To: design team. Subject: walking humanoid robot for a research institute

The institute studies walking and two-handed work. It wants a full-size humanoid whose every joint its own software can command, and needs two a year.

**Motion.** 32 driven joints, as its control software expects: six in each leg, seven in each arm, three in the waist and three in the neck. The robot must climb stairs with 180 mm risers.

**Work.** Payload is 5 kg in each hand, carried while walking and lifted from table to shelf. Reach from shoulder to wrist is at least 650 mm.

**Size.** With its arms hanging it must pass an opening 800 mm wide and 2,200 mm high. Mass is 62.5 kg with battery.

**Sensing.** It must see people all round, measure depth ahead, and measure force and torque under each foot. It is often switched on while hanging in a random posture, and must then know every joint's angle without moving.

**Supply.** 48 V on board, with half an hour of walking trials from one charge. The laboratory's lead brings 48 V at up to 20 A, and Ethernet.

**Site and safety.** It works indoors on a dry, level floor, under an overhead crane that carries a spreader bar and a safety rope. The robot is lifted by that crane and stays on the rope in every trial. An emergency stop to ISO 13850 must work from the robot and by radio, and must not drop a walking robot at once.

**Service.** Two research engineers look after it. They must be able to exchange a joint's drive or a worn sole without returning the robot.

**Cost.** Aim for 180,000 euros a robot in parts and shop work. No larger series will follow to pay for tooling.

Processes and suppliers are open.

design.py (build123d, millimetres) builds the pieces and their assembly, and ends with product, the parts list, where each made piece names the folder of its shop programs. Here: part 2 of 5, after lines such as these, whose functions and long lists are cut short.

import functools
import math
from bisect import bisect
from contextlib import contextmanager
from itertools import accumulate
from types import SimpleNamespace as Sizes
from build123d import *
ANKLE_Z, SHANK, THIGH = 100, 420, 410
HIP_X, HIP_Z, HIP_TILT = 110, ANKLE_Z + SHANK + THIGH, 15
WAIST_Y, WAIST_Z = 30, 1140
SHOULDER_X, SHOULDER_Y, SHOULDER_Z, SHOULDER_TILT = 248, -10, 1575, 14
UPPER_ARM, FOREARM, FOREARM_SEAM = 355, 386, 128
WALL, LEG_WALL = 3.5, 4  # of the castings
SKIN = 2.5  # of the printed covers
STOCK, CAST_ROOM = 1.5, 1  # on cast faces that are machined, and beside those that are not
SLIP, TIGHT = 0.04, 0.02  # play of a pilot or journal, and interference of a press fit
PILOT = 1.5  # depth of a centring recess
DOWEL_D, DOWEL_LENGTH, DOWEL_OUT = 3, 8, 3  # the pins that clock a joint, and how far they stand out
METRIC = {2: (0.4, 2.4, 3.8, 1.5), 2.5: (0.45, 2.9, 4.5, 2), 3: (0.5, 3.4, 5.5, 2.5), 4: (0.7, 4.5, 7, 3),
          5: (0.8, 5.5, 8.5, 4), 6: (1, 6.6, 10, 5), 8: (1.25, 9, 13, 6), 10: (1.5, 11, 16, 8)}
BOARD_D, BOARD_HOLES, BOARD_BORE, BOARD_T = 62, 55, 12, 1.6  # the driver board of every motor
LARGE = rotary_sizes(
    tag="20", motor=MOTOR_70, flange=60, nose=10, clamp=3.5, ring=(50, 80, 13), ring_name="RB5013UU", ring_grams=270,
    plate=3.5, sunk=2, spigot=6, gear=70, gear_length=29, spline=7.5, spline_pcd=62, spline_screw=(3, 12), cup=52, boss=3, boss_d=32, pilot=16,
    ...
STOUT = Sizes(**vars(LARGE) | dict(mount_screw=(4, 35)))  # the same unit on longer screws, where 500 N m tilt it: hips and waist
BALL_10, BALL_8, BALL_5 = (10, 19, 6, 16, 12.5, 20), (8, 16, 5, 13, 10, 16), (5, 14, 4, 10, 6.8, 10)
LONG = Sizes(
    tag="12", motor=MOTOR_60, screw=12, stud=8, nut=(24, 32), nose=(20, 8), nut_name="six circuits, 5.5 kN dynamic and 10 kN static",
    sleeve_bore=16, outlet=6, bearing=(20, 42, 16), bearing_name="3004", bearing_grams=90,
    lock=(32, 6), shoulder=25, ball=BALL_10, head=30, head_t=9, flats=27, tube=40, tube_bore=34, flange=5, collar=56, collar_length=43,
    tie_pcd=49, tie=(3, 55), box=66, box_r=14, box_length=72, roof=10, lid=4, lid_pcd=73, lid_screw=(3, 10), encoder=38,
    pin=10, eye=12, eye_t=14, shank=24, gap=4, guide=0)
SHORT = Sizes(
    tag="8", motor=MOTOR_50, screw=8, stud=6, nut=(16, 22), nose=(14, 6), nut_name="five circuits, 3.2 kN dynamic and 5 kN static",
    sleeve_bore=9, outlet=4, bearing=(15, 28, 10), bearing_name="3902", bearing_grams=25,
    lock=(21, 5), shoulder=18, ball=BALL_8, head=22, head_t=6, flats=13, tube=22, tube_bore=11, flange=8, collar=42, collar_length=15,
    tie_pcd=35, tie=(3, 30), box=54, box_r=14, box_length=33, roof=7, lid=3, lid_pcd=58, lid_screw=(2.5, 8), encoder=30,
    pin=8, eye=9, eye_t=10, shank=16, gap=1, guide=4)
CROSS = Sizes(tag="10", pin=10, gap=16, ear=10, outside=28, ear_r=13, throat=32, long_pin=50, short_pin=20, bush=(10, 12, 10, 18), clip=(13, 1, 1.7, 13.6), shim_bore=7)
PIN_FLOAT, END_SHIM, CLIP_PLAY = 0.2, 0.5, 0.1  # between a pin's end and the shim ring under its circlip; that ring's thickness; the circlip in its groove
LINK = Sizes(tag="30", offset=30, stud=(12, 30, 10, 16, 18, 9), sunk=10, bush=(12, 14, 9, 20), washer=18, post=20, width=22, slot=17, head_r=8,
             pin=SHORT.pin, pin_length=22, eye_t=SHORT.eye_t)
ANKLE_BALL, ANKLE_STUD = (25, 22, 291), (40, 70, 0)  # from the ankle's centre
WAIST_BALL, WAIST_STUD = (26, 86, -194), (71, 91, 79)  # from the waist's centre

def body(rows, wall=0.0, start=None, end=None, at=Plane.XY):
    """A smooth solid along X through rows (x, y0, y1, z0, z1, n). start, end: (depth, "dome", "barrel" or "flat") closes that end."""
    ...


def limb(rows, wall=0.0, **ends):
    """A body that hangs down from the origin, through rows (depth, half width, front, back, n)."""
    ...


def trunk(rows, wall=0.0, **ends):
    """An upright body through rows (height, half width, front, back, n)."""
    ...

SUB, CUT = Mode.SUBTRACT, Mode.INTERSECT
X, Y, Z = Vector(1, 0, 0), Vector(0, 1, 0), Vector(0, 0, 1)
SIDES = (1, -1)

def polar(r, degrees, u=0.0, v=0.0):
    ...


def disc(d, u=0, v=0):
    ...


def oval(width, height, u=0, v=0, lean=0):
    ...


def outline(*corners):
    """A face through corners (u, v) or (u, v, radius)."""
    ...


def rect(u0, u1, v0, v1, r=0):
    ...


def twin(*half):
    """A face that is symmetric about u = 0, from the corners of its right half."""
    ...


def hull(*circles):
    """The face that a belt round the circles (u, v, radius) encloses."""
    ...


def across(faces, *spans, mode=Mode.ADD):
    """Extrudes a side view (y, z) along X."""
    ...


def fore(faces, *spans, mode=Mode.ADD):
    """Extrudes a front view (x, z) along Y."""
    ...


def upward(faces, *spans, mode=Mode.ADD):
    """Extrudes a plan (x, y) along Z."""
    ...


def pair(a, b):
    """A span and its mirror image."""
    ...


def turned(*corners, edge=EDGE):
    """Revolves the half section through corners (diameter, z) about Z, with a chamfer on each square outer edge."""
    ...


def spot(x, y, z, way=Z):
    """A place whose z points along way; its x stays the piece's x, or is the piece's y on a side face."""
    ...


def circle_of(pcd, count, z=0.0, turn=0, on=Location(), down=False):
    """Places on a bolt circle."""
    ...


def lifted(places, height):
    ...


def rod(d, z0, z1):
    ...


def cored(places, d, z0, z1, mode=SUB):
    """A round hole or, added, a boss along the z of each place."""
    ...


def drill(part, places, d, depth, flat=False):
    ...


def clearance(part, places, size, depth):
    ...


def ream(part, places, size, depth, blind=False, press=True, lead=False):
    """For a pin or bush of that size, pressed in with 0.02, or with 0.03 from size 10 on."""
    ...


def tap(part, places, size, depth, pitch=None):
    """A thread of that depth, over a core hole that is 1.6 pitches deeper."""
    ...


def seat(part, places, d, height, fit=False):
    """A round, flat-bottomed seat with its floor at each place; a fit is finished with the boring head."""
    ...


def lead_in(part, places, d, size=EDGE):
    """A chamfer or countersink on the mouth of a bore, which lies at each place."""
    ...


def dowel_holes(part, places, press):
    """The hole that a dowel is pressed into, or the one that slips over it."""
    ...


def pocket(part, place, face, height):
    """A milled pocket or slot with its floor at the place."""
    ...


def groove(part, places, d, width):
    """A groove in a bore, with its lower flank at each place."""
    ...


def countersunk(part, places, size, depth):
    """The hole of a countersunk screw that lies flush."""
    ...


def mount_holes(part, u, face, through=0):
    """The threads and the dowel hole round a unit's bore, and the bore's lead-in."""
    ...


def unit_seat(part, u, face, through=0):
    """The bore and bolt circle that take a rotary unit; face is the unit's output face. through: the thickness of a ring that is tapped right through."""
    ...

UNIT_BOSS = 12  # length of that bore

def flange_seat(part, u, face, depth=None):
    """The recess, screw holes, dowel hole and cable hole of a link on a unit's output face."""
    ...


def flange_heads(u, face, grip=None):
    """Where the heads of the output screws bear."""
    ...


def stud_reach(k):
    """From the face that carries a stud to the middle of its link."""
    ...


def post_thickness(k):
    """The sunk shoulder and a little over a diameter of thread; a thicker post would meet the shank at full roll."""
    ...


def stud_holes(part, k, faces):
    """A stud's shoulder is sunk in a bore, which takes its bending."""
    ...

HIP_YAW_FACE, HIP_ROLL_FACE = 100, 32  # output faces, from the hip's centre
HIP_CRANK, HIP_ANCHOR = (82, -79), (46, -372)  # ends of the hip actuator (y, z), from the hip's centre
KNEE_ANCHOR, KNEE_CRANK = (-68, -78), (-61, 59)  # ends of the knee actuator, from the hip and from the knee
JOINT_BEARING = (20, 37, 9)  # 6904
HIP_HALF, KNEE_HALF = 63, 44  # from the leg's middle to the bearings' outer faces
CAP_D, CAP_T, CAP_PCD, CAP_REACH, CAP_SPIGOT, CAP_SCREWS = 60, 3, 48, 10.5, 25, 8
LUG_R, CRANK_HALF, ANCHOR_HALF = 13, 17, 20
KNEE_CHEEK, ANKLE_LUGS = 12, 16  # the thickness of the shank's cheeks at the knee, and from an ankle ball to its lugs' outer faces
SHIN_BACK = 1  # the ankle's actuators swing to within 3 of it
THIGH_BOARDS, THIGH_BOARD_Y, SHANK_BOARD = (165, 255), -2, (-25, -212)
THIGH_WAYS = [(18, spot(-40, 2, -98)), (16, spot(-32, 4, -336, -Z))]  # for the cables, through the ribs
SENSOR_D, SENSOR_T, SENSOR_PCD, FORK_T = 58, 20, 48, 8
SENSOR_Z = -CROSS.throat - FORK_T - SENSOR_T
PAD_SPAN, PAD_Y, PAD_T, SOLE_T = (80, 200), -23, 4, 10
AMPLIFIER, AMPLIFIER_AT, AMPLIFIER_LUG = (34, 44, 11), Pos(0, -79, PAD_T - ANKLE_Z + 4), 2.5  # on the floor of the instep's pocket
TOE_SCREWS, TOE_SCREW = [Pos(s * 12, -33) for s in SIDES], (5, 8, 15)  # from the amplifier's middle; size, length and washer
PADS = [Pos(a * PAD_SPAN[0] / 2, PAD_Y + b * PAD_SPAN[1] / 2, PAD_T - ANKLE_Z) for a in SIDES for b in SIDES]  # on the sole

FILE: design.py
SENSOR_SCREWS, SENSOR_DOWELS = ([polar(SENSOR_PCD / 2, a) for a in angles] for angles in ((60, 120, 240, 300), (90, 270)))

YOKE_PLATE, YOKE_SCREW = 12, (6, 25, 12)  # under the yaw unit's flange
BEZEL, BEZEL_D, BEZEL_SEAT, WINDOW_D = spot(0, -75, 0, -Y), 73, 66, 50  # the bright ring round the hip's window
HUB_SWING = 90 - 46 - HIP_TILT  # what is left between the yaw axis and the pitch axis at full roll
YOKE_NECK = [(8, 44, -66, -14, 3), (34, 46, -72, -10, 3.2), (60, 46, -71, -2, 3.2), (80, 45, -64, 33, 2.8), (92, 44, -55, 42, 2.4), (HIP_YAW_FACE + PILOT, 43, -47, 43, 2.1)]
THIGH_ROWS = [(-35, 73, -35, 35, 7), (22, 76, -47, 43, 4.6), (60, 74, -60, 48, 3.2), (130, 66, -66, 50, 2.8), (220, 59, -63, 44, 2.8),
              (300, 55, -57, 36, 2.8), (350, 57, -53, 34, 3.2), (388, 57, -44, 34, 4.4), (THIGH + 34, 54, -34, 34, 7)]
THIGH_ENDS = dict(start=(35, "barrel"), end=(34, "barrel"))
KNEE_ROWS = [(-KNEE_CRANK[1] - LUG_R, 16, KNEE_CRANK[0] - LUG_R, KNEE_CRANK[0] + LUG_R, 4), (-38, 19, -73, -24, 3.2), (-10, 23, -68, 0, 2.8), (20, 25, -61, -6, 2.6),
             (45, 22, -55, -29, 2.4), (68, 10, -51, -45, 2.2)]  # the fork of the knee's crank
SHANK_ROWS = [(24, 42, -36, 26, 3.2), (42, 48, -45, 34, 3), (68, 59, -52, 50, 2.7), (105, 64, -55, 62, 2.6), (160, 59, -53, 58, 2.6),
              (220, 48, -45, 42, 2.5), (285, 31, -33, 25, 2.4), (345, 23, -28, 24, 2.5), (386, 21, -27, 27, 3.2)]


def cap_places(half, z):
    """Where the axle caps bear on the thigh."""
    return [spot(s * (half + CAP_REACH), 0, z, X * s) for s in SIDES]


def board_screws(board):
    return circle_of(BOARD_HOLES, 2, on=board)


def board_bosses(*boards):
    cored([p for board in boards for p in board_screws(board)], 9, -9, 0, Mode.ADD)


def board_threads(part, *boards):
    tap(part, [p for board in boards for p in board_screws(board)], 2.5, 6)


def make_hip_yoke():
    """Hangs on the yaw unit and holds the roll unit, whose board shows through the round window. The box of its neck takes the hip's pitch torque."""
    yaw, roll = spot(0, 0, HIP_YAW_FACE, -Z), spot(0, HIP_ROLL_FACE, 0, Y)
    mount, under = HIP_ROLL_FACE + LARGE.z_mount, HIP_YAW_FACE - YOKE_PLATE
    with BuildPart() as yoke:
        add(trunk(YOKE_NECK))
        revolve(outline((0, -27), (70, -27, 15), (70, 60), (0, 60)), Axis.Y, mode=SUB)  # the cradle's swing
        revolve(outline((0, mount + STOCK), (50, mount + STOCK), (50, -50, 30), (36, -77, 3), (0, -77)), Axis.Y)
        revolve(outline((0, 10), (38.5, 10), (38.5, -10), (45, -14), (45, -48, 25), (32, -71), (31, -71), (31, -80), (0, -80)), Axis.Y, mode=SUB)
        add([Rot(Y=s * HUB_SWING) * Solid.extrude(Pos(Z=HIP_HALF - 2) * hull((0, 0, 36), (s * 36, -14, 46), (s * 40, 0, 44)), Z * 24) for s in SIDES], mode=SUB)  # the thigh's hubs at full roll
        across([rect(-52, -6, 58, 79, 6), hull((-46, 67, 6), (-60, 32, 8))], (-10, 10), mode=SUB)  # cable way
        across(hull((-49, 36, 13), (-48, 66, 12)), (-18, 18), mode=SUB)  # cored out
        unit_seat(yoke, STOUT, roll)
        pocket(yoke, spot(0, -22.8, 0, Y), rect(-31.2, 31.2, -under, -55, 6.2), 72)
        flange_seat(yoke, LARGE, yaw, YOKE_PLATE)
        for z, way, depth in ((HIP_YAW_FACE, Z, 72), (-51, -Z, 24)):  # for a straight key
            drill(yoke, [spot(p.position.X, p.position.Y, z, way) for p in flange_heads(LARGE, yaw) if p.position.Y < 1], METRIC[YOKE_SCREW[0]][1], depth)
        seat(yoke, [BEZEL], BEZEL_D + 11, 3)
        seat(yoke, [BEZEL * Pos(Z=-3)], BEZEL_SEAT + 0.1, 3.5)
    return yoke.part


def make_hip_bezel():
    """z = 0 lies on the yoke."""
    with BuildPart() as bezel:
        turned((BOARD_D, -2.5), (BEZEL_SEAT, -2.5), (BEZEL_SEAT, 0), (BEZEL_D, 0), (BEZEL_D, 1.5), (BEZEL_D - 7, 5), (WINDOW_D, 5), (WINDOW_D, 3), (BOARD_D, 3))
    return bezel.part


def make_hip_cradle():
    """Turns with the roll unit; carries the pitch bearings and the crank."""
    face, front, back, (y, z) = spot(0, HIP_ROLL_FACE, 0, Y), HIP_ROLL_FACE - PILOT, 46, HIP_CRANK
    bore, outside, width = JOINT_BEARING
    with BuildPart() as cradle:
        across(hull((0, 0, 24), (back - 12, -22, 12), (back - 12, 22, 12)), (-HIP_HALF, HIP_HALF))
        upward(twin((HIP_HALF, -30), (HIP_HALF, back, 20)), (-40, 40), mode=CUT)
        fore(twin((34, -31, 40), (HIP_HALF + 1, -24.5), (HIP_HALF + 1, 24.5), (0, 35, 100)), (-30, back), mode=CUT)
        upward(rect(11 - HIP_HALF, HIP_HALF - 11, -30, front), (-40, 40), mode=SUB)
        across(outline((front, 0), (back, 0), (back, -28, 10.5), (y + 14, z + 8, 12), (y + 14, z - 14, 12), (y - 6, z - 14, 14), (front, -52, 8)), (-CRANK_HALF, CRANK_HALF))
        seat(cradle, [spot(s * (HIP_HALF - width), 0, 0, X * s) for s in SIDES], outside - TIGHT, width + 0.5, fit=True)
        seat(cradle, [spot(s * (HIP_HALF - 11.5), 0, 0, X * s) for s in SIDES], outside - 4, 3)
        lead_in(cradle, [spot(s * HIP_HALF, 0, 0, X * s) for s in SIDES], outside - TIGHT)
        ream(cradle, [spot(CRANK_HALF, y, z, X)], LONG.pin, 2 * CRANK_HALF, lead=True)
        pocket(cradle, spot(0, y - 31, 0, Y), rect(-LONG.eye_t / 2 - 0.2, LONG.eye_t / 2 + 0.2, 34, 110, 6), 46)
        seat(cradle, flange_heads(LARGE, face), 11, 7)
        flange_seat(cradle, LARGE, face, back - HIP_ROLL_FACE)
    return cradle.part


def make_thigh():
    """The same on both sides: a shell with a fork at each end, open front and back for the two actuators."""
    boards = [spot(0, THIGH_BOARD_Y, -s, Y) for s in THIGH_BOARDS]
    hip_caps, knee_caps = cap_places(HIP_HALF, 0), cap_places(KNEE_HALF, -THIGH)
    ball_half = BALL_10[5] / 2 + CAST_ROOM
    with BuildPart() as ribs:
        upward([rect(-80, 80, -43, 20)], (-104, -98))
        upward([rect(-80, 80, -60, 22)], (-336, -330))
        fore(rect(-33, 33, -334, -100), (-12, -8))
        fore(rect(-80, 80, -124, -98), (-43, -35))  # a beam and two gussets behind each actuator's lugs
        fore(rect(-80, 80, -336, -308), (14, 22))
        across([outline((-43, -98), (-9, -98), (-9, -134), (-43, -124)), outline((22, -336), (22, -308), (-10, -296), (-10, -336))], *pair(ball_half + 2, ANCHOR_HALF - 1))
        board_bosses(*boards)
        fore([disc(40, 0, -s) for s in THIGH_BOARDS], (-13, -7), mode=SUB)
        for hole, way in THIGH_WAYS:
            cored([way, Pos(X=-2 * way.position.X) * way], hole, -8, 8)
        add(limb(THIGH_ROWS[2:-1], WALL / 2), mode=CUT)
    with BuildPart() as thigh:
        add(limb(THIGH_ROWS, **THIGH_ENDS))
        across(disc(64), (-HIP_HALF - CAP_REACH - STOCK, HIP_HALF + CAP_REACH + STOCK))
        across(disc(64, 0, -THIGH), (-KNEE_HALF - CAP_REACH - STOCK, KNEE_HALF + CAP_REACH + STOCK))
        add(limb(THIGH_ROWS[1:-1], LEG_WALL) & rod(300, -377, -33), mode=SUB)
        across(outline((-90, 50), (-90, -27), (14, -27, 10), (30, -48, 10), (90, -48), (90, 50)), (-HIP_HALF - 2, HIP_HALF + 2), mode=SUB)
        fore(twin((HIP_HALF + 2, -20), (56, -66, 50), (26, -92, 30)), (-90, 90), mode=SUB)  # its cheeks cup the hip's yoke
        across(outline((-80, -388), (-30, -388, 6), (-22, -372, 10), (10, -372, 20), (24, -346, 10), (80, -346), (80, -480), (-80, -480)), (-KNEE_HALF - 2, KNEE_HALF + 2), mode=SUB)
        fore(twin((22, -336, 16), (34, -400)), (-80, -10), mode=SUB)  # the arch for the knee's fork
        fore(twin((28, -80), (28, -185, 20), (38, -205, 20), (38, -329, 16)), (-80, -20), mode=SUB)
        fore(twin((37, -40), (37, -250, 60), (27, -300, 60), (27, -350)), (10, 80), mode=SUB)
        across([hull((-19, -142, 34), (-24, -192, 17)), hull((6, -222, 8), (-30, -252, 8), (-8, -309, 9))], (-90, 90), mode=SUB)
        add(ribs.part)
        upward(disc(30, 0, KNEE_CRANK[0] - 3), (-345, -320), mode=SUB)  # passes the rod's eye
        across(hull((*KNEE_ANCHOR, LUG_R), (-39, -116, 4), (-20, -97, 6)), *pair(ball_half, ANCHOR_HALF))
        across([hull((*HIP_ANCHOR, LUG_R), (14, -334, 4), (-6, -336, 5), (6, -356, 6)), hull((18, -318, 3), (24, -346, 4), (2, -336, 4))], *pair(ball_half, ANCHOR_HALF))
        cored(hip_caps + knee_caps, CAP_SPIGOT - 2 * STOCK, -12, 5)
        seat(thigh, hip_caps + knee_caps, 68, 4)
        seat(thigh, lifted(hip_caps + knee_caps, -9.5), CAP_SPIGOT, 10, fit=True)
        lead_in(thigh, hip_caps + knee_caps, CAP_SPIGOT)
        tap(thigh, [p for cap in hip_caps + knee_caps for p in circle_of(CAP_PCD, CAP_SCREWS, on=cap)], 3, 10)
        ream(thigh, [spot(ANCHOR_HALF, *at, X) for at in (KNEE_ANCHOR, HIP_ANCHOR)], LONG.pin, 2 * ANCHOR_HALF, lead=True)
        board_threads(thigh, *boards)
    return thigh.part


def make_axle_cap():
    journal, _, width = JOINT_BEARING
    with BuildPart() as cap:
        turned((8, CAP_T), (CAP_D, CAP_T), (CAP_D, 0), (CAP_SPIGOT - SLIP, 0), (CAP_SPIGOT - SLIP, -CAP_REACH), (journal, -CAP_REACH), (journal, -CAP_REACH - width), (8, -CAP_REACH - width))
        countersunk(cap, circle_of(CAP_PCD, CAP_SCREWS, CAP_T), 3, CAP_T)  # flush, since the cap passes close under the yoke at full roll
    return cap.part


def fork_ears(part, c, centre):
    """The slot and bush bores of a cast fork whose ears lie front and back."""
    pocket(part, spot(-2 * c.ear_r, 0, centre, X), rect(-c.gap, c.gap, -3 * c.ear_r, c.throat, c.ear_r / 2), 4 * c.ear_r)
    ream(part, [spot(0, c.gap + c.ear + 1, centre, Y)], c.bush[1], 2 * (c.gap + c.ear + 1))


def make_shank():
    """The same on both sides: knee hub and forked crank on top, the calf open behind, and the ankle's fork below."""
    ball_x, ball_y, ball_z = ANKLE_BALL[0], ANKLE_BALL[1], ANKLE_BALL[2] - SHANK
    board, ball_half, c = spot(0, *SHANK_BOARD, Y), BALL_8[5] / 2 + CAST_ROOM, CROSS
    _, outside, width = JOINT_BEARING
    with BuildPart() as ribs:
        upward(rect(-80, 80, -70, 80), (ball_z + 14, ball_z + 19))
        upward(disc(30, 0, -18), (ball_z, ball_z + 30), mode=SUB)  # cable way
        across(outline((-50, -252), (SHIN_BACK, -252), (16, -290), (16, -384), (-50, -384)), (-2.5, 2.5))
        fore(outline((-60, -222), (-36, -222), (-26, -250, 12), (26, -250, 12), (36, -222), (60, -222), (60, -346), (-60, -346)), (SHIN_BACK - 5, SHIN_BACK))  # closes the shin
        cored(board_screws(board), 9, -25, 0, Mode.ADD)
        add(limb(SHANK_ROWS, WALL / 2), mode=CUT)
    with BuildPart() as fork:
        add(limb(KNEE_ROWS, start=(LUG_R, "barrel")))
        fore(twin((LONG.eye_t / 2 + 1, 80), (LONG.eye_t / 2 + 1, 44), (13, 4, 60), (11, -42, 10)), (-90, 30), mode=SUB)
    with BuildPart() as shank:
        add(limb(SHANK_ROWS))
        add(limb(SHANK_ROWS, LEG_WALL) & rod(300, -376, 0), mode=SUB)
        across(outline((90, -152), (SHIN_BACK + 2, -176, 42), (SHIN_BACK + 1, -340, 12), (45, -368), (90, -368)), (-80, 80), mode=SUB)
        fore(rect(-25, 25, -72, 0, 12), (8, 80), mode=SUB)  # for the hip actuator, with the knee bent
        fore([hull((0, -172, 23), (0, -232, 20)), *(oval(27, 52, s * 28, -82, s * 10) for s in SIDES)], (-80, -15), mode=SUB)
        across([oval(54, 30, 8, ball_z - 2), oval(18, 54, -17, -282, 6)], *pair(12, 90), mode=SUB)
        add(ribs.part)
        across(hull((ball_y, ball_z, 10), (ball_y, ball_z + 7, 11)), *pair(ball_x - ANKLE_LUGS, ball_x - ball_half), *pair(ball_x + ball_half, ball_x + ANKLE_LUGS))
        across(hull((0, 0, 32), (-3, -26, 21)), *pair(KNEE_HALF - KNEE_CHEEK, KNEE_HALF + STOCK))
        across(disc(40), (-KNEE_HALF, KNEE_HALF))
        add(fork.part)
        across(disc(20, *KNEE_CRANK), *pair(LONG.eye_t / 2 - STOCK, CRANK_HALF))
        across(disc(30), (-50, 50), mode=SUB)
        fore(hull((0, -SHANK, c.ear_r - 1), (0, 40 - SHANK, 17.5)), (-c.gap - c.ear, c.gap + c.ear))
        across(rect(STOCK - c.gap, c.gap - STOCK, -SHANK - 30, c.throat - STOCK - SHANK, 6), (-30, 30), mode=SUB)
        seat(shank, [spot(s * KNEE_HALF, 0, 0, X * s) for s in SIDES], 72, 5)
        seat(shank, [spot(s * (KNEE_HALF - width), 0, 0, X * s) for s in SIDES], outside - TIGHT, width + 0.5, fit=True)
        lead_in(shank, [spot(s * KNEE_HALF, 0, 0, X * s) for s in SIDES], outside - TIGHT)
        ream(shank, [spot(CRANK_HALF, *KNEE_CRANK, X)], LONG.pin, 2 * CRANK_HALF, lead=True)
        ream(shank, [spot(s * (ball_x + ANKLE_LUGS), ball_y, ball_z, X * s) for s in SIDES], SHORT.pin, 2 * ANKLE_LUGS)
        pocket(shank, spot(0, KNEE_CRANK[0] + 13, KNEE_CRANK[1], -Y), rect(-LONG.eye_t / 2 - 0.2, LONG.eye_t / 2 + 0.2, -20, 20, 6), 28)
        fork_ears(shank, c, -SHANK)
        board_threads(shank, board)
    return shank.part


def ear(c):
    """An ear of a milled fork, seen along its pin."""
    return outline((-c.ear_r, -c.throat - 1), (c.ear_r, -c.throat - 1), (c.ear_r, c.ear_r, c.ear_r), (-c.ear_r, c.ear_r, c.ear_r))


def pin_ends(c, more=0.0):
    """The floors of the recesses in a milled fork's ears, just beyond its pins."""
    return [spot(s * (c.pin / 2 + c.short_pin + PIN_FLOAT + more), 0, 0, X * s) for s in SIDES]


def ear_bores(part, c):
    """The bushes' bore through a milled fork, and in each ear the recess and groove of a circlip."""
    size, thickness, _, outside = c.clip
    ream(part, [spot(c.outside, 0, 0, X)], c.bush[1], 2 * c.outside)
    seat(part, pin_ends(c), size, c.outside - pin_ends(c)[0].position.X + 0.5)
    groove(part, pin_ends(c, END_SHIM), outside, thickness + CLIP_PLAY)


def stud_posts(part, c, k, stud):
    """Two posts behind a milled fork for the offset links' studs, and the ears' bores."""
    x, y, z = stud
    face, r, thickness = y - stud_reach(k), k.post / 2, post_thickness(k)
    foot, corner = min(-c.throat - 1, z - r), min(r, z + r + c.throat - 2)
    fore([outline((s * x - r, foot), (s * x + r, foot), (s * x + r, z + r, corner), (s * x - r, z + r, corner)) for s in SIDES], (face - thickness, face))
    stud_holes(part, k, [spot(s * x, face, z, Y) for s in SIDES])
    ear_bores(part, c)


def make_ankle_fork():
    c, side, back = CROSS, ANKLE_STUD[0] + LINK.post / 2, ANKLE_STUD[1] - stud_reach(LINK)
    with BuildPart() as fork:
        upward(twin((30, -30, 22), (30, 14, 12), (side, back - post_thickness(LINK) - 3, 4), (side, back), (side - LINK.post, back), (side - LINK.post, 30, 18)), (-c.throat - FORK_T, -c.throat))
        across(ear(c), *pair(c.gap, c.outside))
        stud_posts(fork, c, LINK, ANKLE_STUD)
        clearance(fork, [Pos(*p, -c.throat) for p in SENSOR_SCREWS], 4, FORK_T)
        dowel_holes(fork, [spot(*p, -c.throat - FORK_T, -Z) for p in SENSOR_DOWELS], press=True)
    return fork.part


def make_force_sensor():
    with BuildPart() as sensor:
        turned((0, 0), (SENSOR_D, 0), (SENSOR_D, 8), (SENSOR_D - 3, 8), (SENSOR_D - 3, 12), (SENSOR_D, 12), (SENSOR_D, SENSOR_T), (0, SENSOR_T))
        upward([disc(4, *p) for p in SENSOR_SCREWS], (0, 8), (SENSOR_T - 8, SENSOR_T), mode=SUB)
        upward([disc(DOWEL_D + TIGHT, *p) for p in SENSOR_DOWELS], (0, DOWEL_OUT + 1), (SENSOR_T - DOWEL_OUT - 1, SENSOR_T), mode=SUB)
    return sensor.part


def make_foot():
    sole, deck = PAD_T - ANKLE_Z, PAD_T - ANKLE_Z + SOLE_T
    with BuildPart() as foot:
        upward(twin((58, -143, 20), (60, -88, 50), (42, -15, 130), (55, 55, 50), (52, 97, 20)), (sole, deck))
        with BuildPart(mode=Mode.PRIVATE) as instep:
            across(outline((-132, sole), (88, sole), (88, deck + 4), (44, SENSOR_Z + 4, 30), (-44, SENSOR_Z + 4, 60), (-132, deck + 4)), (-40, 40))
            upward(twin((34, -132, 14), (34, 88, 14)), (sole, 0), mode=CUT)
        add(instep.part)
        seat(foot, [Pos(Z=SENSOR_Z)], SENSOR_D + SLIP, 5)
        dowel_holes(foot, [Pos(*SENSOR_DOWELS[0], SENSOR_Z)], press=True)
        pocket(foot, Pos(Z=AMPLIFIER_AT.position.Z), rect(-27, 27, -124, -38, 9), 40)
        tap(foot, [AMPLIFIER_AT * p for p in TOE_SCREWS], TOE_SCREW[0], AMPLIFIER_AT.position.Z - sole + 2)
        pocket(foot, spot(0, 0, SENSOR_Z - 8, -Z), rect(-29, 29, -50, 32, 9), SENSOR_Z - 7 - sole)
        clearance(foot, [Pos(*p, SENSOR_Z) for p in SENSOR_SCREWS], 4, 8)
        for pad in PADS:
            pocket(foot, pad * spot(0, 0, PAD_T, -Z), pad_outline(0.3), PAD_T + 0.5)
        clearance(foot, [pad * spot(0, 0, PAD_T, -Z) for pad in PADS], 5, SOLE_T)
    return foot.part


def make_amplifier():
    width, length, height = AMPLIFIER
    with BuildPart() as amplifier:
        upward(rect(-width / 2, width / 2, -length / 2, length / 2, 3), (0, height))
        upward(rect(-21, 21, -42, 2 - length / 2, 6), (0, AMPLIFIER_LUG))
        cored(TOE_SCREWS, METRIC[TOE_SCREW[0]][1], 0, AMPLIFIER_LUG)
    return amplifier.part


def pad_outline(more=0):
    return rect(-11 - more, 11 + more, -16 - more, 16 + more, 8 + more)


def make_pad_holder():
    """Lies in the sole, so that a worn pad comes off with one screw."""
    with BuildPart() as holder:
        upward(pad_outline(), (0, PAD_T))
        tap(holder, [Pos(Z=PAD_T)], 5, PAD_T + 2)
    return holder.part


def make_sole_pad():
    with BuildPart() as pad:
        upward(pad_outline() - disc(7), (0, PAD_T))
    return pad.part


# ================================================================ pelvis and waist
WAIST_UP = WAIST_Z - HIP_Z
WAIST_FACE = 96  # the yaw unit's output face, above the waist's centre
PELVIS_ROWS = [(*row, (4, 2.1), 12) for row in ((96, 180, -110, 84), (150, 175, -117, 84), (190, 163, -123, 81), (241, 158, -123, 78))]  # it flares toward its lower edge
PELVIS_FLOOR, PELVIS_BAY = 102, (108, 64)  # where its two undersides meet; half width and y of the front wall of the bay in which the waist actuators lie
TAIL_ROWS = [(-135, 32, -24, 56, 3), (-104, 31, -3, 62, 3), (-65, 30, 38, 90, 3.2), (-30, 35, 72, 100, 3.6), (-8, 36, 84, 102, 4)]
SHIELD_TILT = 10
SHIELD = Pos(0, -105, 145) * Rot(X=90 + SHIELD_TILT)  # the face under the blue triangle
SHIELD_SCREWS = [SHIELD * Pos(s * 58, 40) for s in SIDES]
PELVIS_BOARD = spot(0, -60, 156, -Y)
PELVIS_WAYS = [spot(s * 42, 64, 164, Y) for s in SIDES]  # for the leads of the waist actuators
COLUMN_D = 64
COLUMN_WAY = 62  # height of the cable's way out of the column
BASE_SCREWS, BASE_DOWELS = [(a * 9, b * 22) for a in SIDES for b in SIDES], [(s * 19, s * 19) for s in SIDES]


def hip_frame(s):
    """The hip's centre, with z along its yaw axis."""
    return Pos(s * HIP_X) * Rot(Y=-s * HIP_TILT)


def triangle(x, top, tip, r):
    return hull((-x, top, r), (0, tip, r), (x, top, r))


@functools.cache
def pelvis_body(wall=0.0):
    (half, back), floor = PELVIS_BAY, PELVIS_FLOOR + wall / math.cos(math.radians(HIP_TILT))
    with BuildPart(mode=Mode.PRIVATE) as wings:
        add(trunk(PELVIS_ROWS, wall, end=(36, "dome")))
        fore(twin((200, 0), (200, floor + 200 * math.tan(math.radians(HIP_TILT))), (0, floor, 60 - wall)), (-150, 150), mode=SUB)
        upward(rect(-half - wall, half + wall, back - wall, 200, 40 + wall), (0, 260), mode=SUB)
        add(SHIELD * rod(400, STOCK - 1.6 * wall, 40), mode=SUB)
    return wings.part


def make_pelvis():
    """Two wings for the yaw units, a shield in front, and a tail for the waist actuators."""
    faces = [hip_frame(s) * spot(0, 0, HIP_YAW_FACE, -Z) for s in SIDES]
    floor = WAIST_UP - CROSS.throat - FORK_T
    ball_x, ball_y, ball_z, ball_half = WAIST_BALL[0], WAIST_Y + WAIST_BALL[1], WAIST_UP + WAIST_BALL[2], BALL_8[5] / 2 + CAST_ROOM
    shield = lambda less, z: Solid.make_loft([(SHIELD * Pos(Z=z) * triangle(57, 37, -48, 25 - less)).outer_wire(),
                                              (SHIELD * Pos(Z=1.6 * less - 52) * triangle(108 - 2 * less, 20 + less / 2, -44, 28 - less)).outer_wire()], True)
    with BuildPart() as ribs:
        fore(rect(-36, 36, 100, 250), (-56, -52))
        upward(rect(-22, 22, -54, 70), (floor - 9, floor + STOCK))
        upward(rect(-32, 32, 46, 70), (floor - 9, floor + STOCK))
        across(outline((-54, floor), (-54, floor - 20), (-20, floor - 20, 12), (-20, 100), (70, 100), (70, floor)), (-3, 3))  # a keel under the waist's seat
        add(pelvis_body(WALL / 2), mode=CUT)
        board_bosses(PELVIS_BOARD)
        fore([disc(22, 0, z) for z in (138, 200)], (-60, -50), mode=SUB)  # cable ways
    with BuildPart() as keel:  # it runs on down the tail
        across(rect(-40, 90, 50, 134), (-3, 3))
        add(limb(TAIL_ROWS, WALL / 2), mode=CUT)
    with BuildPart() as pelvis:
        add([pelvis_body(), shield(0, STOCK), limb(TAIL_ROWS)])
        add(pelvis_body(WALL), mode=SUB)
        add(shield(WALL + 0.5, STOCK - 1.6 * WALL), mode=SUB)
        add(limb(TAIL_ROWS, WALL + 1) & rod(300, 52, 200), mode=SUB)
        add(Solid.extrude(SHIELD * Pos(Z=-8) * triangle(38, 30, -38, 16), SHIELD.z_axis.direction * 12), mode=SUB)
        upward([oval(128, 112, 0, WAIST_Y), *(oval(80, 88, s * 112, 4) for s in SIDES)], (floor + 4, 260), mode=SUB)
        fore([disc(10, s * 96, 208) for s in SIDES], (-120, -60), mode=SUB)
        cored(PELVIS_WAYS, 14, -19, 16)
        add([ribs.part, keel.part])
        cored(faces, 102, LARGE.z_mount - UNIT_BOSS, LARGE.z_mount + STOCK, Mode.ADD)
        cored(faces, LARGE.rear - 2 * STOCK, LARGE.z_mount - UNIT_BOSS, 0)
        cored(faces, LARGE.rear + 3, LARGE.z_rear - 10, LARGE.z_mount - UNIT_BOSS)
        cored(SHIELD_SCREWS, 10, -11, 0, Mode.ADD)
        fore(hull(*((x, ball_z + z, 10) for x, z in ((-ball_x, 0), (-12, -12), (12, -12), (ball_x, 0)))), (ball_y - 17, ball_y - ball_half), (ball_y + ball_half, ball_y + 15))
        fore(twin((11, ball_z - 22), (8, ball_z + 8, 7)), (ball_y - 10, ball_y + 10))
        for face in faces:
            unit_seat(pelvis, STOUT, face)
        pocket(pelvis, Pos(0, WAIST_Y, floor), rect(-30, 30, -32, 48, 8.5), 5)
        tap(pelvis, [Pos(x, WAIST_Y + y, floor) for x, y in BASE_SCREWS], 5, 11)
        dowel_holes(pelvis, [Pos(x, WAIST_Y + y, floor) for x, y in BASE_DOWELS], press=False)
        pocket(pelvis, SHIELD, rect(-92, 92, -84, 82, 20), STOCK + 0.5)
        tap(pelvis, SHIELD_SCREWS, 3, 8)
        board_threads(pelvis, PELVIS_BOARD)
        ream(pelvis, [spot(s * ball_x, ball_y + 15, ball_z, Y) for s in SIDES], SHORT.pin, 32, blind=True)
    return pelvis.part


def make_pelvis_cover():
    """z = 0 lies on the shield."""
    with BuildPart() as cover:
        add(Solid.make_loft([(Pos(Z=z) * triangle(56, 36, -47, r)).outer_wire() for z, r in ((0, 19), (3, 17.5), (6, 12))], True))
        upward(triangle(36, 28, -34, 14), (0, 6 - SKIN), mode=SUB)
        upward([disc(3.4, s * 58, 40) for s in SIDES] + [disc(8)], (0, 7), mode=SUB)
        upward([disc(6.2, s * 58, 40) for s in SIDES], (SKIN, 7), mode=SUB)
    return cover.part


def make_waist_fork():
    c = CROSS
    with BuildPart() as fork:
        upward(disc(COLUMN_D), (-c.throat - FORK_T, -c.throat))
        across(ear(c), *pair(c.gap, c.outside))
        ear_bores(fork, c)
        clearance(fork, [Pos(*p, -c.throat) for p in BASE_SCREWS], 5, FORK_T)
        dowel_holes(fork, [spot(*p, -c.throat - FORK_T, -Z) for p in BASE_DOWELS], press=True)
    return fork.part

def make_waist_column():
    """Stands on the upper fork, carries the yaw unit, and reaches back with an arm to each actuator."""
    (x, y, z), face = WAIST_STUD, spot(0, 0, WAIST_FACE, -Z)
    foot, back, r = CROSS.throat + FORK_T, y - stud_reach(LINK), COLUMN_D / 2 + 2
    with BuildPart() as column:
        upward(disc(COLUMN_D), (foot, z - 10))
        upward(twin((r, -r, r - 0.1), (r, 8, 12), (x + 10, back - 36, 14), (x + 10, back), (x - 10, back), (x - 10, back - 27, 12), (28, r, 12)), (z - 10, WAIST_FACE + PILOT))
        flange_seat(column, LARGE, face, WAIST_FACE - COLUMN_WAY)
        drill(column, [spot(p.position.X, p.position.Y, foot, -Z) for p in flange_heads(LARGE, face)], 10.5, WAIST_FACE - LARGE.out_grip - foot, flat=True)
        seat(column, [spot(0, 8, COLUMN_WAY, -Y)], 22, 42)  # cable way
        tap(column, [spot(b, a, foot, -Z) for a, b in BASE_SCREWS], 5, 10)
        dowel_holes(column, [spot(-b, -a, foot, -Z) for a, b in BASE_DOWELS], press=False)
        stud_holes(column, LINK, [spot(s * x, back, z, Y) for s in SIDES])
    return column.part


# ================================================================ torso; its origin is the waist's centre
TORSO_TOP = 514
TORSO_ROWS = [(102, 138, -142, 118, 3.4), (160, 142, -148, 128, 3.4), (260, 154, -164, 150, 3.2), (370, 166, -178, 174, 3),
              (410, 167, -178, 176, 2.9), (TORSO_TOP - 1, 164, -172, 170, 2.9)]
TORSO_ENDS = dict(start=(22, "flat"), end=(68, "dome"))
SHOULDER_FACE = 64  # from the shoulder's centre to the first unit's output face
CHEST_SCREWS, CHEST_Y = [(s * x, z) for s in SIDES for x, z in ((90, 158), (92, 446))], -114
TORSO_GATES, GATE_END = [(x + math.copysign(12, x), z) for x, z in CHEST_SCREWS], -147
BACK_SCREWS, BACK_Y = [(s * 70, z) for s in SIDES for z in (150, 450)], 96
SPINE_SCREWS, SPINE_Y, SPINE_T = [(s * 108, z) for s in SIDES for z in (190, 350)], 34, 4
SCANNER_D, SCANNER_H = 103, 72
SCANNER = Pos(0, -WAIST_Y, TORSO_TOP)
SCANNER_DOWEL, SCANNER_GRIP, TOP_BOSS = Pos(0, -44), 13, 11
STRUT_R, STRUT_DROP, STRUT_BOSS, STRUT_ANGLES = 78, 2, 14, (-30, 90, 210)  # the feet of the struts under the scanner's cap
STRUTS = [SCANNER * Rot(Z=a) * Pos(STRUT_R, 0, -STRUT_DROP) for a in STRUT_ANGLES]
LIFTING_EYES = [Pos(s * 120, -20, 496) for s in SIDES]
STOP_BUTTON, MAIN_SWITCH, UMBILICAL = PANEL = [Pos(x, 92, 506) for x in (-35, 0, 35)]
NECK_CABLE, LEG_CABLES = (-24, 46), [Pos(s * 88, -26, TORSO_ROWS[0][0] + WALL + 0.3) for s in SIDES]
REST_PADS = [Pos(s * 174, 40, SHOULDER_Z - WAIST_Z) * Rot(Z=s * SHOULDER_TILT) * Rot(Y=90 * s) for s in SIDES]  # it lies on one while the far shoulder is bored


def shoulder_frame(s):
    """The shoulder's centre, with x outward along its first axis; y points back on both sides."""
    return Pos(s * SHOULDER_X, SHOULDER_Y - WAIST_Y, SHOULDER_Z - WAIST_Z) * Rot(Z=-s * SHOULDER_TILT) * Rot(Y=90 - 90 * s)


@functools.cache
def torso_body(wall=0.0):
    return trunk(TORSO_ROWS, wall, **TORSO_ENDS)


def chest_opening(more):
    """Flares toward the front, so that it meets the torso's wall squarely."""
    sections = [Pos(Y=-120 - t) * (Plane.XZ * twin((104 + more, 138 - more, 26), (147 + 0.4 * t + more, 385, 160), (124 + 0.4 * t + more, 460 + 0.7 * t + more, 55),
                                                   (48, 490 + t + more, 90))).outer_wire() for t in (-40, 65)]
    return Solid.make_loft(sections, True)


def back_outline(more):
    return outline((220, 132 - more), (220, 472 + more), (76 - more, 472 + more, 22), (76 - more, 280, 250), (44 - more, 170, 50), (62 - more, 132 - more, 24))


def make_torso():
    """A ring, open front and back, that carries waist, shoulders and neck."""
    shoulders, waist = [shoulder_frame(s) * spot(-SHOULDER_FACE, 0, 0, X) for s in SIDES], spot(0, 0, WAIST_FACE, -Z)
    with BuildPart() as lugs:
        fore([hull((x, z, 8), (math.copysign(180, x), z, 9)) for x, z in CHEST_SCREWS], (CHEST_Y, CHEST_Y + 8))
        fore([hull((x, z, 9), (math.copysign(180, x), z, 10)) for x, z in SPINE_SCREWS], (SPINE_Y - 8, SPINE_Y))
        fore([hull((x, z, 8), (0.8 * x, z + 75, 10)) for x, z in BACK_SCREWS[1::2]], (BACK_Y - 8, BACK_Y))
        fore(twin((150, 100), (150, 124), (53, 137)), (-2, 2))  # floor ribs
        across(outline((-104, 100), (92, 100), (92, 124), (53, 137), (-53, 137), (-104, 124)), *pair(17, 22))
        cored(shoulders, 108, LARGE.z_mount - 4, 0, Mode.ADD)
        add(torso_body(WALL / 2), mode=CUT)
    with BuildPart() as torso:
        add(torso_body())
        cored([SCANNER], SCANNER_D + 1, -14, STOCK, Mode.ADD)
        add(torso_body(WALL), mode=SUB)
        add(chest_opening(0.6), mode=SUB)
        across(back_outline(0.6), (-200, 200), mode=SUB)
        across([hull((y, z, 4), (y + 32, z + 24, 4)) for y, z in ((-36, 146), (-36, 168))], (-200, 200), mode=SUB)  # vents
        add(lugs.part)
        fore([hull((x, z, 8), (0.8 * x, 106, 1.5), (0.6 * x, 106, 1.5)) for x, z in BACK_SCREWS[::2]], (BACK_Y - 8, BACK_Y))
        cored(shoulders, 106, LARGE.z_mount - UNIT_BOSS, LARGE.z_mount + STOCK + 4, Mode.ADD)
        add([Solid.extrude(pad * rect(-20, 20, -11, 11, 4), pad.z_axis.direction * -13) for pad in REST_PADS])
        cored(shoulders, LARGE.front + 2.5, LARGE.z_mount - 0.5, 0)
        cored(shoulders, LARGE.front - 2, LARGE.z_mount - 1, LARGE.z_mount + STOCK, Mode.ADD)
        cored(shoulders, LARGE.rear - 2 * STOCK, LARGE.z_mount - UNIT_BOSS, 0)
        cored(shoulders, LARGE.rear + 3, LARGE.z_rear - 10, LARGE.z_mount - UNIT_BOSS)
        cored([waist], 106, LARGE.z_mount - UNIT_BOSS, -7, Mode.ADD)
        cored([waist], LARGE.front - 1, LARGE.z_mount + STOCK, 0)
        cored([waist], LARGE.rear - 2 * STOCK, LARGE.z_rear, 0)
        cored([SCANNER], 16, -SCANNER_GRIP, STOCK, Mode.ADD)
        cored([SCANNER * SCANNER_DOWEL], 13, -TOP_BOSS, STOCK, Mode.ADD)
        cored(STRUTS, 11, -STRUT_BOSS, STOCK, Mode.ADD)
        cored(LIFTING_EYES, 20, -14, STOCK, Mode.ADD)
        cored(PANEL, 28, -13, STOCK, Mode.ADD)
        cored(PANEL, 12, -20, 5)
        upward(disc(18, *NECK_CABLE), (TORSO_TOP - 15, TORSO_TOP + 5), mode=SUB)
        cored(LEG_CABLES, 14, -8, 4)
        for face in shoulders:
            unit_seat(torso, LARGE, face)
        unit_seat(torso, STOUT, waist)
        seat(torso, [SCANNER], SCANNER_D + 3, STOCK + 0.5)
        seat(torso, STRUTS, 15, STOCK + 0.5)
        seat(torso, LIFTING_EYES, 22, STOCK + 0.5)
        seat(torso, PANEL, 32, STOCK + 0.5)
        clearance(torso, [SCANNER], 6, SCANNER_GRIP + 1)
        dowel_holes(torso, [SCANNER * SCANNER_DOWEL], press=True)
        tap(torso, STRUTS, 4, 9)
        tap(torso, LIFTING_EYES, 8, 17)
        tap(torso, PANEL, 16, 17, pitch=1)
        for screws_at, y, way in ((CHEST_SCREWS, CHEST_Y, -Y), (BACK_SCREWS, BACK_Y, Y), (SPINE_SCREWS, SPINE_Y, Y)):
            tap(torso, [spot(x, y, z, way) for x, z in screws_at], 4, 10)
        drill(torso, [spot(x, GATE_END, z, -Y) for x, z in TORSO_GATES], 8.5, CHEST_Y + 9 - GATE_END)  # takes the casting's gates away
    return torso.part


def panel_bosses(screws):
    """Sunk bosses from a torso panel to the lugs."""
    with BuildPart() as bosses:
        cored(screws, 14, 0, 90, Mode.ADD)
        add(torso_body(SKIN / 2), mode=CUT)
    add(bosses.part)
    cored(screws, METRIC[4][1], -1, 5)
    cored(screws, 8, 4, 100)


def make_chest_panel():
    upper = [(29, 390, 20), (74, 412, 26), (120, 376, 22), (116, 334, 26), (29, 274, 13)]
    lower = [(28, 246, 16), (116, 294, 12), (76, 156, 17), (28, 156, 19)]
    with BuildPart() as seam:
        across(rect(-220, -100, 120, 300), (-0.5, 0.5))
        add(torso_body(0.5), mode=SUB)
    with BuildPart() as panel:
        add(torso_body())
        add(torso_body(SKIN), mode=SUB)
        add(chest_opening(0), mode=CUT)
        add(seam.part, mode=SUB)
        fore([outline(*((s * x, z, r) for x, z, r in window)) for window in (upper, lower) for s in SIDES], (-220, -60), mode=SUB)
        fore(rect(-52, 52, 424, 446, 7), (-220, -60), mode=SUB)
        panel_bosses([spot(x, CHEST_Y, z, -Y) for x, z in CHEST_SCREWS])
    return panel.part


def make_back_cover():
    with BuildPart() as cover:
        add(torso_body())
        add(torso_body(SKIN), mode=SUB)
        across(back_outline(0), (-200, 200), mode=CUT)
        fore([rect(-40, 40, z, z + 6, 3) for z in range(390, 440, 12)], (100, 220), mode=SUB)  # vents
        panel_bosses([spot(x, BACK_Y, z, Y) for x, z in BACK_SCREWS])
    return cover.part


# What the spine plate carries: size across, up and out, and places
BATTERY, COMPUTER, CONVERTER, CONTACTOR, INERTIAL = (170, 130, 75), (88, 100, 50), (60, 40, 22), (36, 40, 40), (34, 30, 20)
ROUTER, STOP_RELAY, BRAKE_RESISTOR = (52, 30, 24), (52, 30, 30), (46, 26, 24)
CASE_LUG, TOP_ROW = 9, 421
FRONT, REAR = (lambda x, z: spot(x, SPINE_Y, z, -Y)), (lambda x, z: spot(x, SPINE_Y + SPINE_T, z, Y))
CASES = [("Computer", COMPUTER, FRONT(-48, 336)), ("Computer", COMPUTER, FRONT(48, 336)), ("Battery", BATTERY, REAR(0, 259)),
         ("Converter", CONVERTER, REAR(-55, 368)), ("Contactor", CONTACTOR, REAR(65, 368)), ("Inertial unit", INERTIAL, REAR(10, 368)),
         ("Bus router", ROUTER, REAR(-28, TOP_ROW)), ("Stop relay", STOP_RELAY, REAR(28, TOP_ROW)), ("Brake resistor", BRAKE_RESISTOR, FRONT(0, TOP_ROW))]
POWER_BOARD, POWER_HOLES, POWER_AT, STANDOFF = (180, 72), (170, 62), FRONT(0, 238), 8
POWER_SOCKETS = {"contactor": (80, 0), "battery": (-80, 0), "left leg": (62, -28), "right leg": (-62, -28), "waist": (-24, -28), "brake": (24, -28),
                 "left arm": (62, 28), "right arm": (-62, 28), "to converter": (-43, 28), "from converter": (-29, 28), "first computer": (-15, 28),
                 "second computer": (13, 28), "neck": (27, 28), "stop relay": (42, 28), "router": (32, 6)}


def case_holes(size):
    """In the lugs above and below a bought case."""
    return [Pos(a * (size[0] / 2 - 12) * (size[0] > 100), b * (size[1] + CASE_LUG) / 2) for a in (SIDES if size[0] > 100 else (1,)) for b in SIDES]


def power_holes():
    return [Pos(a * POWER_HOLES[0] / 2, b * POWER_HOLES[1] / 2) for a in (1, 0, -1) for b in SIDES]


def make_case(size):
    width, height, depth = size
    with BuildPart() as case:
        upward(rect(-width / 2, width / 2, -height / 2, height / 2, 3), (0, depth))
        upward(rect(-width / 2 + 4, width / 2 - 4, -height / 2 - CASE_LUG, height / 2 + CASE_LUG, 2), (0, 3))
        cored(case_holes(size), METRIC[3][1], 0, 3)
    return case.part


def make_spine_plate():
    """In the flat: x across, y up; z = 0 is its rear face."""
    flat = lambda place: Pos(place.position.X, place.position.Z, SPINE_T)
    with BuildPart() as plate:
        upward(twin((118, 180, 8), (118, 400, 8), (56, 400, 6), (56, 448, 6)), (0, SPINE_T))
        upward(hull((0, 178, 6), (0, 170, 12)), (0, SPINE_T), mode=SUB)  # passes a screw of the waist unit's cover
        upward([disc(METRIC[4][1], *p) for p in SPINE_SCREWS] + [rect(s * 102 - 8, s * 102 + 8, 254, 334, 8) for s in SIDES], (0, SPINE_T), mode=SUB)
        upward([rect(-38, 38, 282, 338, 10), *(rect(s * 43 - 33, s * 43 + 33, 200, 272, 10) for s in SIDES)], (0, SPINE_T), mode=SUB)  # lightening windows
        tap(plate, [flat(at * p) for _, size, at in CASES for p in case_holes(size)] + [flat(POWER_AT * p) for p in power_holes()], 3, SPINE_T + 1)
    return plate.part


def make_power_board():
    with BuildPart() as board:
        upward(rect(-POWER_BOARD[0] / 2, POWER_BOARD[0] / 2, -POWER_BOARD[1] / 2, POWER_BOARD[1] / 2), (0, BOARD_T))
        cored(power_holes(), 3.2, 0, BOARD_T)
    return board.part


def make_stepped(*steps):
    """A bought round part, from steps (diameter, z0, z1)."""
    with BuildPart() as part:
        turned((0, steps[0][1]), *((d, z) for d, z0, z1 in steps for z in (z0, z1)), (0, steps[-1][2]))
    return part.part


def make_scanner():
    with BuildPart() as scanner:
        turned((0, 8), (6, 8), (6, 0), (SCANNER_D, 0), (SCANNER_D, 14), (SCANNER_D - 3, 14), (SCANNER_D - 3, 52), (SCANNER_D, 52), (SCANNER_D, SCANNER_H - 1), (0, SCANNER_H - 1))
        cored([SCANNER_DOWEL], DOWEL_D + TIGHT, 0, DOWEL_OUT + 1)
    return scanner.part


def make_eye_bolt():
    """DIN 580 M8."""
    with BuildPart() as bolt:
        turned((0, -13), (8, -13), (8, 0), (20, 0), (20, 3), (12, 7), (0, 7))
        with Locations(spot(0, 0, 18, X)):
            Torus(14, 4)
    return bolt.part


def make_spacer(size, length, stud):
    """Male below, female above."""
    with BuildPart() as spacer:
        upward(outline(*(polar(size, 60 * k) for k in range(6))), (0, length))
        upward(disc(size), (-stud, 0))
        upward(disc(size), (length - 1.75 * size, length), mode=SUB)
    return spacer.part


# ================================================================ shoulder; x outward along the first axis, y back
ABDUCTION_FACE, ARM_FACE = -53, -77  # output faces of the second unit (y) and of the third (z)
YOKE_BACK, YOKE_NECK_D, BALL_SCREWS = 22, 72, [(0, s * 45) for s in SIDES]
BRACKET_D, BRACKET_SEAT, BRACKET_FRONT, STRIP = 66, 84, ABDUCTION_FACE - 13, 50
BRACKET_BEVEL, BRACKET_GUSSET = 28, 15  # outside and inside its corner
# The ball is an egg about y, parted at BALL_SEAM. Rear: (radius, y). Front: (y, radius, reach below the axis, fullness below), which runs down into the arm
BALL_SEAM, BALL_CAP = -36, 36
BALL_REAR = [(60, BALL_SEAM), (62.5, -20), (63, -4), (61.5, 16), (55, 36), (BALL_CAP, 58)]
BALL_FRONT = [(-76, 10, 15, 2), (-74, 24, 39, 2.1), (-69, 37, 63, 2.4), (-61, 46, 76, 2.4), (-50, 54, 84, 2.2), (BALL_SEAM - 1, 59.7, 92, 2)]
CAP_FLOOR, KEYHOLE_SCREWS, LOW_WAY = 2, [(s * 10, -33) for s in SIDES], -66  # what the blue keyhole's screws bear on, their places, and the cable's way


def yoke_outline(more=0):
    return hull((0, 0, 50 + more), (6 - SHOULDER_FACE - PILOT, 27, 6 + more), (6 - SHOULDER_FACE - PILOT, -27, 6 + more))


def make_shoulder_yoke():
    first, second = spot(-SHOULDER_FACE, 0, 0, X), spot(0, ABDUCTION_FACE, 0, -Y)
    mount = ABDUCTION_FACE - LARGE.z_mount
    with BuildPart() as yoke:
        fore(yoke_outline(), (-33, 33))
        fore(rect(-50, 60, -60, 60), (-40, mount), (YOKE_BACK, 40), mode=SUB)
        across(disc(120) - disc(YOKE_NECK_D), (-80, -49), mode=SUB)
        seat(yoke, [spot(0, YOKE_BACK + 0.5, 0, -Y)], LARGE.rear, YOKE_BACK - mount + 1, fit=True)
        mount_holes(yoke, LARGE, second)
        tap(yoke, [spot(x, YOKE_BACK, z, Y) for x, z in BALL_SCREWS], 3, 8)
        pocket(yoke, spot(0, -4, 0, Y), rect(LARGE.out_grip - SHOULDER_FACE, -42, -4.5, 4.5, 4), 38)  # cable way
        drill(yoke, lifted(flange_heads(LARGE, first), 108), 10.4, 108, flat=True)
        flange_seat(yoke, LARGE, first)
    return yoke.part


def make_shoulder_collar():
    """Covers the first unit between torso and ball; z = 0 is the unit's output face, and x points back."""
    bore, neck = LARGE.front / 2 + 0.1, YOKE_NECK_D / 2 + 1.5
    with BuildPart() as collar:
        revolve(Plane.XZ * outline((bore, -23), (bore + SKIN, -23), (bore + SKIN, 0, 4), (neck, 3.5), (neck, 1), (bore, -1.8, 1.5)), Axis.Z)
        fore(outline((-60, -8), (20, -22), (60, -19), (60, -24), (-60, -24)), (-60, 60), mode=SUB)  # follows the torso's side
    return collar.part


def make_shoulder_cuff():
    """Leads from the upper arm's top into the ball, round the bracket's seat."""
    low, bore, rim = ARM_FACE - PILOT, BRACKET_SEAT / 2 + 0.1, UPPER_ROWS[0][1]
    with BuildPart() as cuff:
        revolve(Plane.XZ * outline((bore, low + 8), (rim - SKIN, low), (rim, low), (rim - 3, low + 12, 40), (bore + SKIN, low + 21), (bore, low + 21)), Axis.Z)
        fore(disc(2 * max(BALL_REAR)[0] + 1.5), (-60, 60), mode=SUB)
        upward(twin((60, -60), (60, BALL_SEAM - 0.5), (STRIP / 2 + 3, BALL_SEAM - 0.5), (STRIP / 2 + 9, -20)), (low, 0), mode=SUB)
    return cuff.part


def bracket_outline(more):
    half = STRIP / 2
    return [hull((0, 0, BRACKET_D / 2 + more), (10 - half, -46, 10 + more), (half - 10, -46, 10 + more)), rect(-half - more, half + more, ARM_FACE - PILOT, 0)]


def bracket_bevel():
    low = ARM_FACE - PILOT
    return outline((BRACKET_FRONT - 1, low + BRACKET_BEVEL + 1), (BRACKET_FRONT + BRACKET_BEVEL + 1, low - 1), (BRACKET_FRONT - 1, low - 1))


def make_shoulder_bracket():
    """From the second unit's output, in front, round the ball to the third unit's, below. The first unit bends its strip across the thickness."""
    second, third, top = spot(0, ABDUCTION_FACE, 0, -Y), spot(0, 0, ARM_FACE), ARM_FACE + LARGE.out_grip + 5
    back, gusset, rim = ABDUCTION_FACE + PILOT, BRACKET_GUSSET, polar(BRACKET_SEAT / 2, -40)
    with BuildPart() as bracket:
        fore(bracket_outline(0), (BRACKET_FRONT, back))
        waist = rim[1] - (rim[0] - STRIP / 2) * math.tan(math.radians(50))
        upward([disc(BRACKET_SEAT), twin((STRIP / 2, BRACKET_FRONT), (STRIP / 2, waist, 10), rim)], (ARM_FACE - PILOT, top))
        across(outline((back, top + gusset + 4), (back, top + gusset, 6.5), (back + gusset, top, 6.5), (back + gusset + 4, top), (back + gusset, top - 2), (back - 2, top - 2), (back - 2, top + gusset)), (-STRIP / 2, STRIP / 2))
        across(bracket_bevel(), (-60, 60), mode=SUB)
        seat(bracket, flange_heads(LARGE, second), 11, 5.5)
        flange_seat(bracket, LARGE, second, ABDUCTION_FACE - BRACKET_FRONT)
        seat(bracket, flange_heads(LARGE, third), 11, 5.5)
        flange_seat(bracket, LARGE, third, top - ARM_FACE)
        tap(bracket, [spot(x, BRACKET_FRONT, z, -Y) for x, z in KEYHOLE_SCREWS], 3, 8)
        seat(bracket, [Pos(Z=LOW_WAY - 8)], 22, top - LOW_WAY + 9)  # cable way
        for depth, start in ((5, 0), (14, LOW_WAY + 14)):
            pocket(bracket, spot(0, BRACKET_FRONT + depth, 0, -Y), hull((0, start, 3.5), (0, LOW_WAY, 3.5)), depth + 1)
        drill(bracket, [spot(0, BRACKET_FRONT + 14, LOW_WAY, -Y)], 7, -BRACKET_FRONT - 14)
    return bracket.part


def shell_of(outer, inner):
    """Revolves the wall between two curves (radius, y) about Y."""
    curves = [Edge.make_spline([Vector(*p) for p in points]) for points in (outer, inner)]
    revolve(Face(Wire([*curves, *(Edge.make_line(outer[k], inner[k]) for k in (0, -1))])), Axis.Y)


def make_shoulder_ball():
    with BuildPart() as ball:
        shell_of(BALL_REAR, [*((r - SKIN, y) for r, y in BALL_REAR[:-2]), (52.7, 35), (BALL_CAP, 54.8)])
        fore([hull((x, z, 4.5), (x, 1.12 * z, 4.5)) for x, z in BALL_SCREWS], (YOKE_BACK, 34))
        fore([disc(METRIC[3][1], *p) for p in BALL_SCREWS], (0, 60), mode=SUB)
        fore([disc(6, *p) for p in BALL_SCREWS], (YOKE_BACK + 4, 60), mode=SUB)
        across(outline((-60, -41), (35, -41, 14), (35, 41, 14), (-60, 41)), (-80, -30), mode=SUB)  # for the yoke's neck
    return ball.part


def make_shoulder_back():
    """The blue cap in the ball's rear."""
    rim = BALL_CAP - 0.1
    with BuildPart() as cap:
        revolve(outline((0, 70), (19, 70, 58), (rim, 58), (rim, 53), (rim - SKIN, 53), (rim - SKIN, 56.7), (18.2, 67.5, 55.5), (0, 67.5)), Axis.Y)
    return cap.part


@functools.cache
def shoulder_nose(wall=0.0):
    """The ball's front, which narrows below to the upper arm's top."""
    low, r = ARM_FACE - PILOT, UPPER_ROWS[0][1] - 1.4 * wall
    with BuildPart(mode=Mode.PRIVATE) as nose:
        add(body([(y, -w, w, -reach, w, (2, n), 0) for y, w, reach, n in BALL_FRONT[bool(wall):]], wall, at=Plane((0, 0, 0), Y, Z)))
        add(Solid.make_cone(r - wall, r + 160, 160 + wall, Plane((0, 0, low - wall))), mode=CUT)
        if wall:
            fore(disc(200), (-90, BALL_FRONT[0][0] + wall + 0.5), mode=SUB)
    return nose.part


def keyhole(more):
    return twin((27 + more, 27 + more, 26.9 + more), (27 + more, -14, 27), (18 + more, -34, 30), (21 + more, -72 - more, 6 + more))


def make_shoulder_front():
    """Closes the ball over the bracket, and lies on the sides of its strip."""
    with BuildPart() as ribs:
        fore([rect(*sorted((s * (STRIP / 2 + 0.1), s * (STRIP / 2 + SKIN))), -60, -47) for s in SIDES], (-80, ABDUCTION_FACE))
        add(shoulder_nose(SKIN / 2), mode=CUT)
    with BuildPart() as front:
        add(shoulder_nose())
        add(shoulder_nose(SKIN), mode=SUB)
        add(ribs.part)
        fore(keyhole(0.3), (-90, -44), mode=SUB)
    return front.part


def make_shoulder_cap():
    """The blue keyhole over the bracket's screws, flush with the ball."""
    screws_at = [spot(x, BRACKET_FRONT, z, -Y) for x, z in KEYHOLE_SCREWS]
    with BuildPart() as bosses:
        cored(screws_at, 9, 0, 15, Mode.ADD)
        add(shoulder_nose(SKIN / 2), mode=CUT)
    with BuildPart() as cap:
        add(shoulder_nose())
        add(shoulder_nose(SKIN), mode=SUB)
        fore(keyhole(0), (-90, -44), mode=CUT)
        add(bosses.part)
        cored(screws_at, METRIC[3][1], 0, CAP_FLOOR)
        cored(screws_at, 6, CAP_FLOOR, 15)
    return cap.part


# ================================================================ arm; x along the elbow's axis, y outward
ELBOW_Y, ELBOW_EAR, TONGUE_HALF, AXLE, AXLE_LENGTH = 11, 18, 20, 10, 80  # the hinge lies outside the arm's axis, so that the arm folds inward
# The elbow's unit lies across the upper arm, and turns the hinge by an ISO 606 chain 05B-1 on two like sprockets
CHAIN = Sizes(pitch=8, roller=5, plate=7.1, inside=3, width=8.6, teeth=13, tooth=2.8, tip=37.4, hub=24, span=16 * 8, lean=3)
SPROCKET_D = CHAIN.pitch / math.sin(math.pi / CHAIN.teeth)
ELBOW_AT, AXLE_BOSS = (ELBOW_Y, -UPPER_ARM), 24
ELBOW_UNIT_AT = polar(CHAIN.span, 90 + CHAIN.lean, *ELBOW_AT)
ELBOW_FACE, CHAIN_X, SPROCKET_END = 17, 25, 29.4  # behind the arm's axis: the unit's output, the chain's middle, and the end of the lower sprocket's hub
SPROCKET_PIN, SPROCKET_PINS, SPROCKET_PCD = (4, 20), 3, 17
